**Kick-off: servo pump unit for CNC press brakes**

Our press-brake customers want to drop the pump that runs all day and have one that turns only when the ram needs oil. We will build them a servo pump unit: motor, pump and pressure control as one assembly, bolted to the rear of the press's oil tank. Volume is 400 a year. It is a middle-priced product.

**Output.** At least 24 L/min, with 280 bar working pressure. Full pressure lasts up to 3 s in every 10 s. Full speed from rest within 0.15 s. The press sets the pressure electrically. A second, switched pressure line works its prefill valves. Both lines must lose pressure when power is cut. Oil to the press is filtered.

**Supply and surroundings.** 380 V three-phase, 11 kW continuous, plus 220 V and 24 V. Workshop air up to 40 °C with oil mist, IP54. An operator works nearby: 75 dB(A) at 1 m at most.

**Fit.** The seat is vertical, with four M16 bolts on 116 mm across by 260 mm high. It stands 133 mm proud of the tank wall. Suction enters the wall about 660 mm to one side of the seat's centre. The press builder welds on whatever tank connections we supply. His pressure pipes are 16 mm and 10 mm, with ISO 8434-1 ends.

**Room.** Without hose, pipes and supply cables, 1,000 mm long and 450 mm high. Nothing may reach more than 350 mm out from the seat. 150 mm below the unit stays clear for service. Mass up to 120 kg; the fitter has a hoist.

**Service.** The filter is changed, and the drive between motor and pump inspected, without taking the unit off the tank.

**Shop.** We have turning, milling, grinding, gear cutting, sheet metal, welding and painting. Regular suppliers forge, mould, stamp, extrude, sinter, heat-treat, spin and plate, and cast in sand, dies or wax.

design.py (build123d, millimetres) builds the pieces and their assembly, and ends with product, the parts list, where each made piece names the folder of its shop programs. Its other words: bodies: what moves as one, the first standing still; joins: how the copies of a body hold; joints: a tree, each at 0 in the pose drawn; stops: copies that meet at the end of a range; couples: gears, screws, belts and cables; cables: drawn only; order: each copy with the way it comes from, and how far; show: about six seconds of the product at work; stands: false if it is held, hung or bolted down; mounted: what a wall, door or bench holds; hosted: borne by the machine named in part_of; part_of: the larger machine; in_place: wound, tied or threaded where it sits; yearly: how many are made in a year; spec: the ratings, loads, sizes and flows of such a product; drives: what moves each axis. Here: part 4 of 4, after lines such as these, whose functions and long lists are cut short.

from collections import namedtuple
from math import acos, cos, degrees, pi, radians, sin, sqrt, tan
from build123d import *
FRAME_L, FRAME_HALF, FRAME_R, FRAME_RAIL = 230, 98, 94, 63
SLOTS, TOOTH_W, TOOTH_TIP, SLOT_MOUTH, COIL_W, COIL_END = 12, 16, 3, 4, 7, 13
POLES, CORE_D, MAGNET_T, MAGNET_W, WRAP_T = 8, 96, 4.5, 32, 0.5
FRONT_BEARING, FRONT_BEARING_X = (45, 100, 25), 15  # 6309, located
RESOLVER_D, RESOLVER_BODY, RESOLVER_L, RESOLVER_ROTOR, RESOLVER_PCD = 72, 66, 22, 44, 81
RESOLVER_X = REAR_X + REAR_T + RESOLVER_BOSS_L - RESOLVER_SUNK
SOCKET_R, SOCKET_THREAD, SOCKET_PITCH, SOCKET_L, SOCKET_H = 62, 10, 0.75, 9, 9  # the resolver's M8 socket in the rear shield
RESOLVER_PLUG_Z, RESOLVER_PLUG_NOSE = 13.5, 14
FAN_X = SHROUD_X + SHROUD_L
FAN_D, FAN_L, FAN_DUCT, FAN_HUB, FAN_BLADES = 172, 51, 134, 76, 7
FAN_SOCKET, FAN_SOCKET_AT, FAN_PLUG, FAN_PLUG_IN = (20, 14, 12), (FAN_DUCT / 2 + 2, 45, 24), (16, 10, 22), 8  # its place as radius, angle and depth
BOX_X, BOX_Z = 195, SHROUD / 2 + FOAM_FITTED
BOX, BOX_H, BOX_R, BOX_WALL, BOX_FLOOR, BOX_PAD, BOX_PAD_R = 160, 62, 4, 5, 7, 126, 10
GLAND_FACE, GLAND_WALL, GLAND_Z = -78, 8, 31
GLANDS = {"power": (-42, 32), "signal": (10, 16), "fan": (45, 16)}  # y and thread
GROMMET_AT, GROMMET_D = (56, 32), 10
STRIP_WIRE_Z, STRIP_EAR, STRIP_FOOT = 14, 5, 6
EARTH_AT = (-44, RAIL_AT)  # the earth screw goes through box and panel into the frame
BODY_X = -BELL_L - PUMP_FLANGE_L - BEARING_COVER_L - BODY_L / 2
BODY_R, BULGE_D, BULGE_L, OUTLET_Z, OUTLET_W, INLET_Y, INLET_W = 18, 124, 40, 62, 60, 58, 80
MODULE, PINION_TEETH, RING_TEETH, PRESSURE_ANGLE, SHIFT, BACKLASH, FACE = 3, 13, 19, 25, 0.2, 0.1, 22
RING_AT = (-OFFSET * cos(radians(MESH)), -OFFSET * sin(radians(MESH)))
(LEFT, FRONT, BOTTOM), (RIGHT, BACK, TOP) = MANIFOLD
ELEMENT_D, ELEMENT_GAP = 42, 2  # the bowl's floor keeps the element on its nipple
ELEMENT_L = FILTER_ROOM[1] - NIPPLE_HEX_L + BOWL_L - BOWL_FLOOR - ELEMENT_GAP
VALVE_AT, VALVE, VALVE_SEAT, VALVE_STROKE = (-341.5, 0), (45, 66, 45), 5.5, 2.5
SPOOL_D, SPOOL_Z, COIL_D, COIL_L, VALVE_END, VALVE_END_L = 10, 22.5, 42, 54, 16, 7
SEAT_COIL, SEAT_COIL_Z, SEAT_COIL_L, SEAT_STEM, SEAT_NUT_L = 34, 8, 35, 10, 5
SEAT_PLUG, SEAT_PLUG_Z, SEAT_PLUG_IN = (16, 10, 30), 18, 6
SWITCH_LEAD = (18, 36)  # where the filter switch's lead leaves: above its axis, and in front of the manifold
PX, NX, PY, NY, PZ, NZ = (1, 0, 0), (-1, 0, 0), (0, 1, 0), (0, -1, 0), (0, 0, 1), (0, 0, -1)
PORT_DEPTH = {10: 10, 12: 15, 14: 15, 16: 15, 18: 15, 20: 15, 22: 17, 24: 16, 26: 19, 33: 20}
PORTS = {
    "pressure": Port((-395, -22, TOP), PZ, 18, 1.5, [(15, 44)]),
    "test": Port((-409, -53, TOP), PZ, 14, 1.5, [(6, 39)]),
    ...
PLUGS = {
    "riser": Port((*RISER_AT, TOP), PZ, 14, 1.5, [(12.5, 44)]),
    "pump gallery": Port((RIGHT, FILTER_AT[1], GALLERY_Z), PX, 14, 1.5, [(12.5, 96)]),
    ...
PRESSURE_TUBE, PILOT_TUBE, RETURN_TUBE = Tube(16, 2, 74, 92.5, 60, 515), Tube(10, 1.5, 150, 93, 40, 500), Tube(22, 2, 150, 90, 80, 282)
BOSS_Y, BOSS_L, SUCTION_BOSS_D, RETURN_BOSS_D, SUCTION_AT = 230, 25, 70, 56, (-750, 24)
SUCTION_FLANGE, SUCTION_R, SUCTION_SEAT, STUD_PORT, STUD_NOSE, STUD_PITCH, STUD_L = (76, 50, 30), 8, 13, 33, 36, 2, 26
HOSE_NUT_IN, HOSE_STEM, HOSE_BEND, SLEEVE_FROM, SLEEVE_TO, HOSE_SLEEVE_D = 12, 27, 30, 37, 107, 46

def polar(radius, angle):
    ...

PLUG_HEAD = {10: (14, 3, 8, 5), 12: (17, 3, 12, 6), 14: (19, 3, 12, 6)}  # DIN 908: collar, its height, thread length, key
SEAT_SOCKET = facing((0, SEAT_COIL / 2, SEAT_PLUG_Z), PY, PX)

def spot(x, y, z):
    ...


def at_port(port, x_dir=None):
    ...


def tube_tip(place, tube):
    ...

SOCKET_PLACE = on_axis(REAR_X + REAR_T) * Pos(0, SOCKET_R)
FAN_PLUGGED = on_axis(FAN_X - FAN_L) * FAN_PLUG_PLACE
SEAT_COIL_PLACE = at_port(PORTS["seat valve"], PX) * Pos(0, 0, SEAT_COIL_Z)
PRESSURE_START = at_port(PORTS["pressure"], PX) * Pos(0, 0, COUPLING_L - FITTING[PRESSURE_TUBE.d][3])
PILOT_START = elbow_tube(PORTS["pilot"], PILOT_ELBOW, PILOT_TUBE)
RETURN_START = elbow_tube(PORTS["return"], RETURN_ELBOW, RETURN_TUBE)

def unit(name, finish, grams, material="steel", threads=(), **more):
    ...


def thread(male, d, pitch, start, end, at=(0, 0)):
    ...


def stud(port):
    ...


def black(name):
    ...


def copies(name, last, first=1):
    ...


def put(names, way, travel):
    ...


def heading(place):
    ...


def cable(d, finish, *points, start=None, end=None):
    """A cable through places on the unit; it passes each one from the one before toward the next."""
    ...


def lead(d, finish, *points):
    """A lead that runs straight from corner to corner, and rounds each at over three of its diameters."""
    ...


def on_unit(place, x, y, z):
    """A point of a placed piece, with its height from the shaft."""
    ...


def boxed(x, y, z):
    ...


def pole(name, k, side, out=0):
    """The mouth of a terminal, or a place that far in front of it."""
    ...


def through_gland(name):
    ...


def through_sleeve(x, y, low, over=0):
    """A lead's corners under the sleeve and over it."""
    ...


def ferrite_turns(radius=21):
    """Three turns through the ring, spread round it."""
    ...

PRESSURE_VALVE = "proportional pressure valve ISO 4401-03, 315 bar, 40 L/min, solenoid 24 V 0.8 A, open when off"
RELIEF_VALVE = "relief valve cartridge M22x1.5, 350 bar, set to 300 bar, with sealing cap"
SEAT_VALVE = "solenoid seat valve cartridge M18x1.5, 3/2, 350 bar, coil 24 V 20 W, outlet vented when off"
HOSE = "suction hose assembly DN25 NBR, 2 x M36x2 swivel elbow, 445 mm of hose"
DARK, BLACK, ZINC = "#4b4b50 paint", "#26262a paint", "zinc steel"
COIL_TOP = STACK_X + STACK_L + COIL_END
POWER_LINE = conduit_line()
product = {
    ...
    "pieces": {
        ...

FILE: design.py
        "Filter element": unit(f"pressure filter element {ELEMENT_D} x {ELEMENT_L}, 10 micron glass fibre, bears 20 bar, with its O-ring", "#d8d4c4 plastic", 140, "glass fibre and steel mesh"),
        "Valve body": unit(PRESSURE_VALVE, "#1c5aa6 paint", 820, "cast iron", [{**thread(False, VALVE_END, 1, 0, 0), "from": [0, side * VALVE[1] / 2, SPOOL_Z], "to": [0, side * (VALVE[1] / 2 - VALVE_END_L - 2), SPOOL_Z]} for side in (-1, 1)]),
        "Valve cap": unit(PRESSURE_VALVE, "steel", 30, threads=[thread(True, VALVE_END, 1, 0, -VALVE_END_L)]),
        "Valve coil": unit(PRESSURE_VALVE, ZINC, 450, threads=[thread(True, VALVE_END, 1, 0, -VALVE_END_L)]),
        "Valve connector": unit(PRESSURE_VALVE, "black plastic", 15, "pa6"),
        "Valve spool": unit(PRESSURE_VALVE, "bright steel", 90),
        "Relief valve": unit(RELIEF_VALVE, ZINC, 190, threads=stud(PORTS["relief"])),
        "Relief valve cap": unit(RELIEF_VALVE, "black plastic", 15, "pa6"),
        "Seat valve": unit(SEAT_VALVE, ZINC, 120, threads=[*stud(PORTS["seat valve"]), thread(True, SEAT_STEM, 1, SEAT_COIL_Z + SEAT_COIL_L - 1, SEAT_COIL_Z + SEAT_COIL_L + SEAT_NUT_L + 1)]),
        "Coil nut": {"bought": "ISO4035 M10x1"},
        "Seat valve coil": unit(SEAT_VALVE, "#1c5aa6 plastic", 170, "copper in pa6"),
        "Seat valve plug": unit("push-on coil plug, 2 poles, keyed, 24 V 2 A, IP67", "black plastic", 8, "pa6 and brass"),
        "Test point": unit("test coupling M14x1.5 to M16x2 with cap and chain, 630 bar", ZINC, 70, threads=stud(PORTS["test"])),
        "Pressure coupling": unit("stud coupling 16S M18x1.5, ISO 8434-1, with seal, cutting ring and nut", ZINC, 150, threads=stud(PORTS["pressure"])),
        "Return coupling": unit("stud coupling 22L M26x1.5, ISO 8434-1, with seal, cutting ring and nut", ZINC, 210, threads=stud(PORTS["return"])),
        "Pilot elbow": unit("swivel elbow 10S on an M16x1.5 stud, ISO 8434-1, 630 bar, with seal, cutting ring and nut", ZINC, 150, threads=stud(PORTS["pilot"])),
        "Return elbow": unit("swivel elbow 22L on an M26x1.5 stud, ISO 8434-1, with seal, cutting ring and nut", ZINC, 560, threads=stud(PORTS["return"])),
        "Pressure union": unit("bulkhead union 16S, ISO 8434-1, with cutting ring and nut", ZINC, 210),
        "Pilot union": unit("bulkhead union 10S, ISO 8434-1, 630 bar, with cutting ring and nut", ZINC, 95),
        "Hose stud": unit("stud adaptor 28L, M33x2 to M36x2, with seal", "#c2b27a plated steel", 190, threads=[thread(True, STUD_PORT, STUD_PITCH, 0, 3 - PORT_DEPTH[STUD_PORT]), thread(True, STUD_NOSE, STUD_PITCH, 12, STUD_L)]),
        "Hose end": unit(HOSE, "#c2b27a plated steel", 560, threads=[thread(False, STUD_NOSE, STUD_PITCH, 0, HOSE_NUT_IN)]),
        "Suction hose": unit(HOSE, "black rubber", 480, "rubber NBR"),
        # Screws are of class 10.9, pan screws 4.8. All but the earth and lid screws are set with medium thread locker, and so are the resolver's nut, the filter's nipple and its check valve.
        "Front shield screw": black("ISO4762 M6x20"),
        "Rear shield screw": black("ISO4762 M6x25"),
        "Bearing cap screw": black("ISO4762 M6x45"),
        "Pan screw": {"bought": "ISO7045 M4x12"},
        "Panel screw": black("ISO4762 M4x20"),
        "Box screw": black("ISO4762 M4x35"),
        "Lid screw": black("ISO4762 M4x16"),
        "Earth screw": {"bought": "ISO4762 M5x35"},
        "Earth washer": {"bought": "DIN137 M5"},
        "Box washer": {"bought": "ISO7089 M5"},
        "Fan plate screw": black("ISO4762 M5x16"),
        "Lug screw": black("ISO4762 M6x14"),
        "Flange screw": black("ISO4762 M12x30"),
        "Pump flange bolt": black("ISO4017 M12x30"),
        "Clamp screw": black("ISO4762 M8x25"),
        "Pump bolt": {"bought": "ISO4017 M10x130"},
        "Spacer screw": black("ISO4762 M8x45"),
        "Manifold screw": {"bought": "ISO4762 M8x100"},
        "Valve screw": black("ISO4762 M5x50"),
        "Inlet screw": black("ISO4762 M10x30"),
        "Foot bolt": {**black("ISO4017 M16x45"), "hosted": True},
        "Foot washer": black("ISO7089 M16"),
    },
    "bodies": {
        "frame": ["Foot plate-1"],
        "rotor": ["Motor shaft-1", "Rotor core-1", *copies("Magnet", POLES), "Rotor wrap-1", *copies("Balance ring", 2), "Front bearing inner ring-1", "Rear bearing inner ring-1",
                  "Circlip-1", "Resolver rotor-1", "Resolver nut-1", "Motor key-1", "Motor hub-1", "Spider-1", "Pump hub-1", *copies("Clamp screw", 2), "Pump key-1", "Pinion shaft-1"],
        "ring gear": ["Ring gear-1"],
        "fan": ["Fan impeller-1"],
        "spool": ["Valve spool-1"],
    },
    "joins": [
        # frame, rotor core, balance rings and bearings are shrunk on warm, with no force
        ["Stator stack-1", "Frame-1", "press"],
        *[[name, "Motor shaft-1", "press"] for name in ("Rotor core-1", *copies("Balance ring", 2), "Front bearing inner ring-1", "Rear bearing inner ring-1")],
        ["Circlip-1", "Motor shaft-1", "snap"],
        ["Motor lip seal-1", "Front shield-1", "press"],
        ["Grommet-1", "Terminal box-1", "press"],
        ["Conduit-1", "Conduit gland-1", "clamp"],
        ["Tag band-1", "Lifting lug-1", "linked"],
        ["Tag band-1", "Inspection tag-1", "tie"],
        *[[plug, socket, "press"] for plug, socket in (("Resolver plug-1", "Resolver socket-1"), ("Fan plug-1", "Fan frame-1"), ("Seat valve plug-1", "Seat valve coil-1"))],  # pushed on by hand
        ["Window guard-1", "Bell wrap-1", "snap"],
        # MAG fillet welds; afterwards the plates are ground parallel, and the pump's register is cut while the housing is centred by the motor's
        *[[name, "Bell wrap-1", "weld"] for name in ("Motor plate-1", "Pump plate-1", "Foot plate-1", "Lifting eye-1")],
        *[[name, "Foot plate-1", "weld"] for name in ("Motor plate-1", "Pump plate-1")],
        ["Motor hub-1", "Motor shaft-1", "clamp"],
        ["Pump hub-1", "Pinion shaft-1", "clamp"],
        *[["Spider-1", name, "press"] for name in ("Motor hub-1", "Pump hub-1")],
        ["Pump lip seal-1", "Pump flange-1", "press"],
        ["Bush-1", "Front bearing cover-1", "press"],
        ["Bush-2", "Rear bearing cover-1", "press"],
        *[[name, "Pump body-1", "press"] for name in copies("Dowel", 2)],
        ["Stop pin-1", "Front bearing cover-1", "press"],
        ["Keeper pin-1", "Side plate-1", "press"],
        ["Filter element-1", "Filter nipple-1", "press"],  # it is pushed on by hand and grips by its own O-ring
        ["Relief valve cap-1", "Relief valve-1", "press"],
        # each union nut drives a cutting ring into its tube and can be undone
        *[[f"{line} tube-1", f"{line} {fitting}-1", "crimp"] for line, ends in (("Pressure", ("coupling", "union")), ("Pilot", ("elbow", "union")), ("Return", ("elbow", "coupling"))) for fitting in ends],
    ],
    "joints": [
        {"name": "rotor", "type": "hinge", "on": "frame", "moves": "rotor", "at": spot(FRONT_BEARING_X + FRONT_BEARING[2] / 2, 0, 0), "axis": NX},
        {"name": "ring gear", "type": "hinge", "on": "frame", "moves": "ring gear", "at": spot(BODY_X, *RING_AT), "axis": NX},
        {"name": "fan", "type": "hinge", "on": "frame", "moves": "fan", "at": spot(FAN_X - FAN_L / 2, 0, 0), "axis": PX},
        {"name": "valve", "type": "slide", "on": "frame", "moves": "spool", "at": spot(*VALVE_AT, TOP + SPOOL_Z), "axis": NY, "range": [0, VALVE_STROKE]},
    ],
    "stops": [{"joint": "valve", "at": 0, "between": ["Valve spool-1", "Valve coil-1"]}, {"joint": "valve", "at": VALVE_STROKE, "between": ["Valve spool-1", "Valve cap-1"]}],
    "couples": [{"follows": "ring gear", "drive": "rotor", "ratio": PINION_TEETH / RING_TEETH, "between": ["Ring gear-1", "Pinion shaft-1"]}],
    "drives": [
        # 280 bar asks 80 N m, for the seconds of a bend; reaching 1700 rpm in 0.1 s asks 25 more. 1700 rpm gives 27 L/min.
        {"joint": "rotor", "by": ["Stator stack-1", "Rotor core-1"], "rated": 62, "peak": 115, "speed": 1700 * 6, "brake": False},
        {"joint": "fan", "by": ["Fan frame-1", "Fan impeller-1"], "rated": 0.06, "peak": 0.09, "speed": 2600 * 6, "brake": False},
        {"joint": "valve", "by": ["Valve coil-1", "Valve spool-1"], "rated": 60, "peak": 80, "speed": 50, "brake": False},
    ],
    # Supply, all from the press's cabinet through the duct on the tank. The cabinet holds the fuses and a contactor that drops out with the mains; the ram moves only
    # while the foot switch is held, and the stop button removes the drive's torque and drops both valves, which unloads the pump and vents the pilot line.
    #   380 V three-phase from the servo drive (32 A breaker), 22 A and 42 A peak: 4 x 6 mm2 in the conduit, power terminals, leads U V W; earth core to its own screw in the frame
    #   resolver (7 V, 6 leads), PTC and probe (4 leads) to the drive's inputs: screened cable through the ferrite ring, signal terminals, socket and plug at the rear shield
    #   220 V 0.2 A, phase to neutral, through a 1 A fuse: 3 x 0.75 mm2, fan terminals (L, N, earth), fan lead and plug; the lead's bight lets the fan plate be drawn out and unplugged
    #   24 V from the controller, each through a 2 A fuse: 0.8 A amplifier output to the pressure valve, 0.9 A switched output to the seat valve
    #   24 V through the filter switch to an input of the controller, which stores the trip; the contact opens to trip, so that a broken lead counts as one
    "cables": [
        cable(14, "black rubber", *[POWER_LINE @ (1 - k / 20) for k in range(21)], boxed(GLAND_FACE + 12, GLANDS["power"][0], GLAND_Z)),
        *[cable(4.4, colour, boxed(GLAND_FACE + 12, GLANDS["power"][0] + 4 * (k - 1), GLAND_Z + 2), pole("power", k, -1), start=PX, end=PX) for k, colour in enumerate(("brown plastic", "black plastic", "grey plastic"))],
        lead(4.4, "#8fb52e plastic", boxed(GLAND_FACE + 12, GLANDS["power"][0], GLAND_Z - 4), boxed(EARTH_AT[0], GLANDS["power"][0] + 2, BOX_FLOOR + 3.2), boxed(EARTH_AT[0], EARTH_AT[1] - 16, BOX_FLOOR + 3.2)),
        *[lead(4.4, colour, (COIL_TOP - 5, y, 72), *through_sleeve(x, y, 80), pole("power", k, 1, out), pole("power", k, 1))
          for k, (colour, x, y, out) in enumerate((("red plastic", 6, -2, 33), ("yellow plastic", 1, -4, 28), ("blue plastic", -3.5, -3, 7)))],
        cable(3, "grey plastic", (RESOLVER_X + RESOLVER_L - 4, *polar(RESOLVER_BODY / 2, 50)), (RESOLVER_X + 14, *polar(SOCKET_R - 8, 52)), on_unit(SOCKET_PLACE, RESOLVER_PLUG_NOSE, 0, RESOLVER_PLUG_Z),
              start=(0, *polar(1, 50)), end=NY),
        lead(4, "grey plastic", on_unit(SOCKET_PLACE, 0, 0, -SOCKET_L), *through_sleeve(-2, 3.5, SOCKET_R), pole("signal", 2, 1, 18), pole("signal", 2, 1)),
        lead(2.5, "white plastic", (COIL_TOP - 4, 14, 70), *through_sleeve(4, 5, 78, 9), pole("signal", 5, 1, 14), pole("signal", 5, 1)),
        lead(4, "black plastic", pole("fan", 1, 1), boxed(*GROMMET_AT, BOX_FLOOR + STRIP_WIRE_Z), (BOX_X + GROMMET_AT[0], GROMMET_AT[1], FRAME_R), (275, GROMMET_AT[1], FRAME_R), (275, -70, 84), (302, -70, 84),
             (302, 40, 89), (302, 90, 88), on_unit(FAN_PLUGGED, 0, 0, FAN_PLUG[2] + 26), on_unit(FAN_PLUGGED, 0, 0, FAN_PLUG[2])),
        cable(7, "black rubber", (64, 300, 280), (49, 200, 270), (25, 105, 218), (15, 25, 167), (12, -75, 128), (-14, -130, 86), (-27, -154, 54), (0, -160, 25), (34, -166, 18), *ferrite_turns(),
              (72, -135, 74), (74, -105, 108), (52, -62, 118), (42, -16, 126), (60, 8, 140), *through_gland("signal"), pole("signal", 2, -1), start=NY, end=PX),
        cable(6.5, "black rubber", (44, 300, 288), (27, 190, 280), (13, 135, 258), (14, 90, 224), (25, 62, 188), (52, 47, 152), *through_gland("fan"), boxed(-28, 42, 36), pole("fan", 1, -1), start=NY, end=PX),
        cable(7, "black rubber", (VALVE_AT[0], VALVE[1] / 2 + COIL_L + 12, TOP + SPOOL_Z + 4), (-315, 135, 233), (-265, 163, 240), (-164, 215, 263), (-73, 240, 284), (10, 258, 295), (34, 300, 300), start=(0.4, 1, 0.1), end=PY),
        cable(5, "black rubber", on_unit(SEAT_COIL_PLACE * SEAT_SOCKET, 0, 0, SEAT_PLUG[2]), (-385, 112, 226), (-320, 146, 231), (-268, 171, 239), (-166, 223, 262), (-75, 248, 283), (4, 264, 293), (26, 300, 298), start=PY, end=PY),
        cable(5, "black rubber", on_unit(at_port(PORTS["filter inlet"], PX), 0, *SWITCH_LEAD), (-371, -88, 228), (-372, -40, 257), (-371, 20, 263), (-365, 75, 258), (-345, 113, 250), (-315, 137, 247),
              (-265, 163, 252), (-164, 215, 275), (-73, 240, 296), (10, 258, 307), (34, 300, 312), start=PZ, end=PY),
    ],
    "order": [
        {"group": "rotor", "steps": [
            {"put": ["Motor shaft-1"]},
            put("Balance ring-1", PX, 230),
            put(["Rotor core-1", *copies("Magnet", POLES), "Rotor wrap-1"], PX, 225),
            put("Balance ring-2", PX, 95),
            put(["Rear bearing inner ring-1", "Rear bearing outer ring-1"], PX, 70),
            put("Bearing cap-1", NX, 135),
            put(["Front bearing inner ring-1", "Front bearing outer ring-1"], NX, 125),
            put("Circlip-1", NX, 100),
            put("Front shield-1", NX, 125),
            put(copies("Bearing cap screw", 4), NX, 55),
            put("Motor lip seal-1", NX, 95),
        ]},
        {"group": "sleeve", "steps": [{"put": ["Lead sleeve-1"]}, put("Sleeve O-ring-1", NZ, 8), put("Sleeve O-ring-2", PZ, 8)]},
        {"group": "rear shield", "steps": [{"put": ["Rear shield-1"]}, put("Resolver socket-1", PX, 15)]},
        {"group": "box", "steps": [{"put": ["Terminal box-1"]}, put("Grommet-1", PZ, 70)]},
        {"group": "front panel", "steps": [{"put": ["Front panel-1"]}, put("Nameplate-1", NY, 10), put(copies("Rivet", 4), NY, 10)]},
        {"group": "fan", "steps": [{"put": ["Fan plate-1"]}, put(["Fan frame-1", "Fan impeller-1"], NX, 20), put("Fan guard-1", PX, 20), put(copies("Pan screw", 11, 8), PX, 20),
                                   put("Fan plug-1", heading(FAN_PLUGGED), 12)]},
        {"group": "motor", "steps": [
            {"put": ["Frame-1"]},
            put(["Stator stack-1", *copies("Tooth coil", SLOTS)], PX, 190),
            put("@sleeve", PZ, 12),  # the winding's leads go through it now, and the socket's lead while the shield is still open
            put("@rotor", NX, 285),
            put(copies("Front shield screw", 8), NX, 35),
            put("Wave spring-1", PX, 45),
            put("@rear shield", PX, 70),
            put(copies("Rear shield screw", 8), PX, 35),
            put(["Resolver stator-1", "Resolver rotor-1"], PX, 35),
            put("Resolver nut-1", PX, 15),
            put(copies("Resolver clamp", 3), PX, 20),
            put(copies("Pan screw", 3), PX, 25),
            put("Resolver plug-1", PX, 15),
            put("Cover gasket-1", PX, 40),
            put("Resolver cover-1", PX, 40),
            put(copies("Pan screw", 7, 4), PX, 50),
            put("@front panel", NY, 25),
            put(copies("Panel screw", 4), NY, 30),
            put("Panel-1", NZ, 25),
            put(copies("Panel screw", 8, 5), NZ, 30),
            put("Panel-2", PY, 25),
            put(copies("Panel screw", 12, 9), PY, 30),
            put("Top panel-1", PZ, 30),  # the fan's lead is drawn through panel and grommet while they are loose, and its plug hangs out of the shroud
            put("Box gasket-1", PZ, 15),
            put(copies("Box washer", 5), PZ, 15),
            put("@box", PZ, 15),
            put(copies("Box screw", 4), PZ, 95),
            put(["Power terminals-1", "Signal terminals-1", "Fan terminals-1", "Earth lug-1"], PZ, 70),
            put([*copies("Pan screw", 17, 12), "Earth washer-1"], PZ, 70),
            put("Earth screw-1", PZ, 95),
            put(["Conduit gland-1", *copies("Cable gland", 2)], NX, 15),
            put(["Slot nut-2", "Slot nut-3"], NX, 85),
            put(["Slot nut-1", "Slot nut-4"], NX, 35),
            put("Lifting lug-1", NY, 10),
            put(copies("Lug screw", 2), NY, 20),
            put("Lifting lug-2", PY, 10),
            put(copies("Lug screw", 4, 3), PY, 20),
            put("Motor key-1", PZ, 10),
            put("Motor hub-1", NX, 55),
            put("Clamp screw-1", NY, 50),
        ]},
        {"group": "front cover", "steps": [{"put": ["Front bearing cover-1"]}, put("Bush-1", NX, 30), put("Field seal-1", NX, 5), put("Back-up ring-1", NX, 5), put("Stop pin-1", NX, 15)]},
        {"group": "rear cover", "steps": [{"put": ["Rear bearing cover-1"]}, put("Bush-2", PX, 30), put("Field seal-2", PX, 5), put("Back-up ring-2", PX, 5)]},
        {"group": "body", "steps": [{"put": ["Pump body-1"]}, put("Dowel-1", PX, 12), put("Dowel-2", NX, 12), put("Body O-ring-1", PX, 5), put("Body O-ring-2", NX, 5)]},
        {"group": "side plate", "steps": [{"put": ["Side plate-1"]}, put("Keeper pin-1", NX, 8)]},
        {"group": "end cover", "steps": [{"put": ["End cover-1"]}, put("Pilot O-ring-2", PX, 5)]},
        {"group": "pump", "steps": [
            {"put": ["Pump flange-1"]},
            put("Pilot O-ring-1", NX, 6),
            put("@front cover", NX, 10),
            put("@body", NX, 60),
            put("@side plate", NX, 55),
            put("Pinion shaft-1", NX, 185),
            put("Ring gear-1", NX, 65),
            put("Crescent segment-1", NX, 65),
            put("Crescent carrier-1", NX, 65),
            put("Seal roll-1", NX, 65),
            put("Leaf spring-1", NX, 65),
            put("Rear side plate-1", NX, 40),
            put("@rear cover", NX, 40),
            put("@end cover", NX, 10),
            put(copies("Pump bolt", 4), NX, 135),
            put("Pump lip seal-1", PX, 60),
            put("Pump key-1", (0, -1, 1), 10),
            put("Pump hub-1", PX, 45),
            put("Clamp screw-2", (0, 1, 1), 50),
        ]},
        {"group": "valve", "steps": [{"put": ["Valve body-1", "Valve cap-1", "Valve coil-1", "Valve connector-1", "Valve spool-1"]}, put(copies("Valve O-ring", 2), NZ, 5)]},
        {"group": "nipple", "steps": [{"put": ["Filter nipple-1"]}, put("Check valve-1", PZ, 20)]},
        {"group": "manifold", "steps": [
            {"put": ["Manifold-1"]},
            *[put(f"Plug M{d}-{k + 1}", port.way, 25) for d in PLUG_HEAD for k, port in enumerate(port for port in PLUGS.values() if port.d == d)],
            put(["Relief valve-1", "Relief valve cap-1"], NX, 55),
            put("Filter switch-1", NY, 40),
            put("Bypass valve-1", PY, 40),
            put("Pressure coupling-1", PZ, 20),
            put("Pilot elbow-1", NY, 20),
            put("Return elbow-1", NY, 20),
            put("@nipple", NZ, 50),
        ]},
        {"group": "spacer", "steps": [{"put": ["Spacer-1"]}, put("Plug M14-6", PX, 20), put("Port O-ring-1", NZ, 5), put("Port O-ring-2", PZ, 5)]},
        {"group": "bowl", "steps": [{"put": ["Filter bowl-1"]}, put("Bowl back-up ring-1", PZ, 30), put("Bowl O-ring-1", PZ, 30)]},
        {"group": "inlet", "steps": [{"put": ["Suction flange-1"]}, put("Inlet O-ring-1", NY, 5)]},
        {"put": ["Bell wrap-1"]},
        put("Motor plate-1", PX, 25),
        put("Pump plate-1", NX, 25),
        put("Foot plate-1", PY, 20),
        put("Lifting eye-1", PZ, 15),
        put("@motor", PX, 110),
        put(copies("Flange screw", 4), PX, 35),
        put("@fan", PX, 60),
        put(copies("Fan plate screw", 8), PX, 20),
        put("Spider-1", NX, 100),
        put("@pump", NX, 100),
        put(copies("Pump flange bolt", 2), NX, 35),
        put("Window guard-1", NZ, 15),  # once the spider is seen to stand free
        put("@inlet", PY, 15),
        put(copies("Inlet screw", 4), PY, 50),
        put("Hose stud-1", PY, 20),
        put(copies("Foot washer", 4), NY, 10),
        put(copies("Foot bolt", 4), NY, 50),
        put("@spacer", PZ, 15),
        put(copies("Spacer screw", 4), PZ, 60),
        put("@manifold", PZ, 40),
        put(copies("Manifold screw", 4), PZ, 120),
        put("Filter element-1", NZ, 30),
        put("@bowl", NZ, 185),
        put("Pressure tube-1", PZ, 30),
        put("Pressure union-1", heading(tube_tip(PRESSURE_START, PRESSURE_TUBE)), 30),
        # the pressure tube's nut is drawn up while it has no neighbours; later a flare-nut spanner reaches it
        put(["Seat valve-1", "Seat valve coil-1"], PZ, 60),
        put("Coil nut-1", PZ, 15),
        put("Seat valve plug-1", PY, 10),
        put("Test point-1", PZ, 20),
        put("@valve", PZ, 50),
        put(copies("Valve screw", 4), PZ, 60),
        put("Pilot tube-1", heading(PILOT_START), 20),
        put("Pilot union-1", heading(tube_tip(PILOT_START, PILOT_TUBE)), 20),
        put("Return tube-1", heading(RETURN_START), 30),
        put("Return coupling-1", PY, 30),
        put("Return boss-1", PY, 25),
        put(["Suction hose-1", *copies("Hose end", 2)], PY, 20),
        put("Hose stud-2", PY, 20),
        put("Suction boss-1", PY, 25),
        put("Conduit-1", NX, 20),
        put("Ferrite ring-1", NY, 40),
        put("Lid gasket-1", PZ, 10),
        put("Box lid-1", PZ, 10),
        put(copies("Lid screw", 4), PZ, 20),
        put("Inspection tag-1", NY, 40),
        {"put": ["Tag band-1"], "in_place": "tied"},
    ],
    "show": [
        {"move": {"fan": 360}, "seconds": 1, "steady": True},
        {"move": {"rotor": 360, "fan": 900}, "seconds": 1.5, "steady": True},
        {"move": {"rotor": 540, "fan": 1080, "valve": VALVE_STROKE}, "seconds": 0.5, "steady": True},
        {"move": {"rotor": 1440, "fan": 1980}, "seconds": 2.5, "steady": True},
        {"move": {"rotor": 1530, "fan": 2160, "valve": 0}, "seconds": 0.5, "steady": True},
    ],
    "spec": {
        "grams": 109000,
        "volts": 380, "watts": 11000, "ip": 54,
        "mates": [["Suction boss-1", "M33x2"], ["Return boss-1", "M26x1.5"]],
        "flows": [
            {"of": "oil", "bar": 1, "in": spot(SUCTION_AT[0], BOSS_Y + BOSS_L - 3, SUCTION_AT[1]), "out": spot(BODY_X, INLET_Y - 10, 0), "bore": 18},
            {"of": "oil", "bar": 280, "in": spot(BODY_X, 0, OUTLET_Z - 5), "out": list((tube_tip(PRESSURE_START, PRESSURE_TUBE) * Pos(0, 0, -3)).position), "bore": 7},
            {"of": "oil", "bar": 280, "in": spot(BODY_X, 0, OUTLET_Z - 5), "out": list((tube_tip(RETURN_START, RETURN_TUBE) * Pos(0, 0, -3)).position), "open": {"valve": 0}, "shut": {"valve": VALVE_STROKE}},
        ],
        "loads": [{"joint": "rotor", "newton_metres": 115}, {"in": "Filter bowl-1", "bar": 280}, {"in": "Pressure tube-1", "bar": 280}, {"in": "Pilot tube-1", "bar": 280}],
    },
}
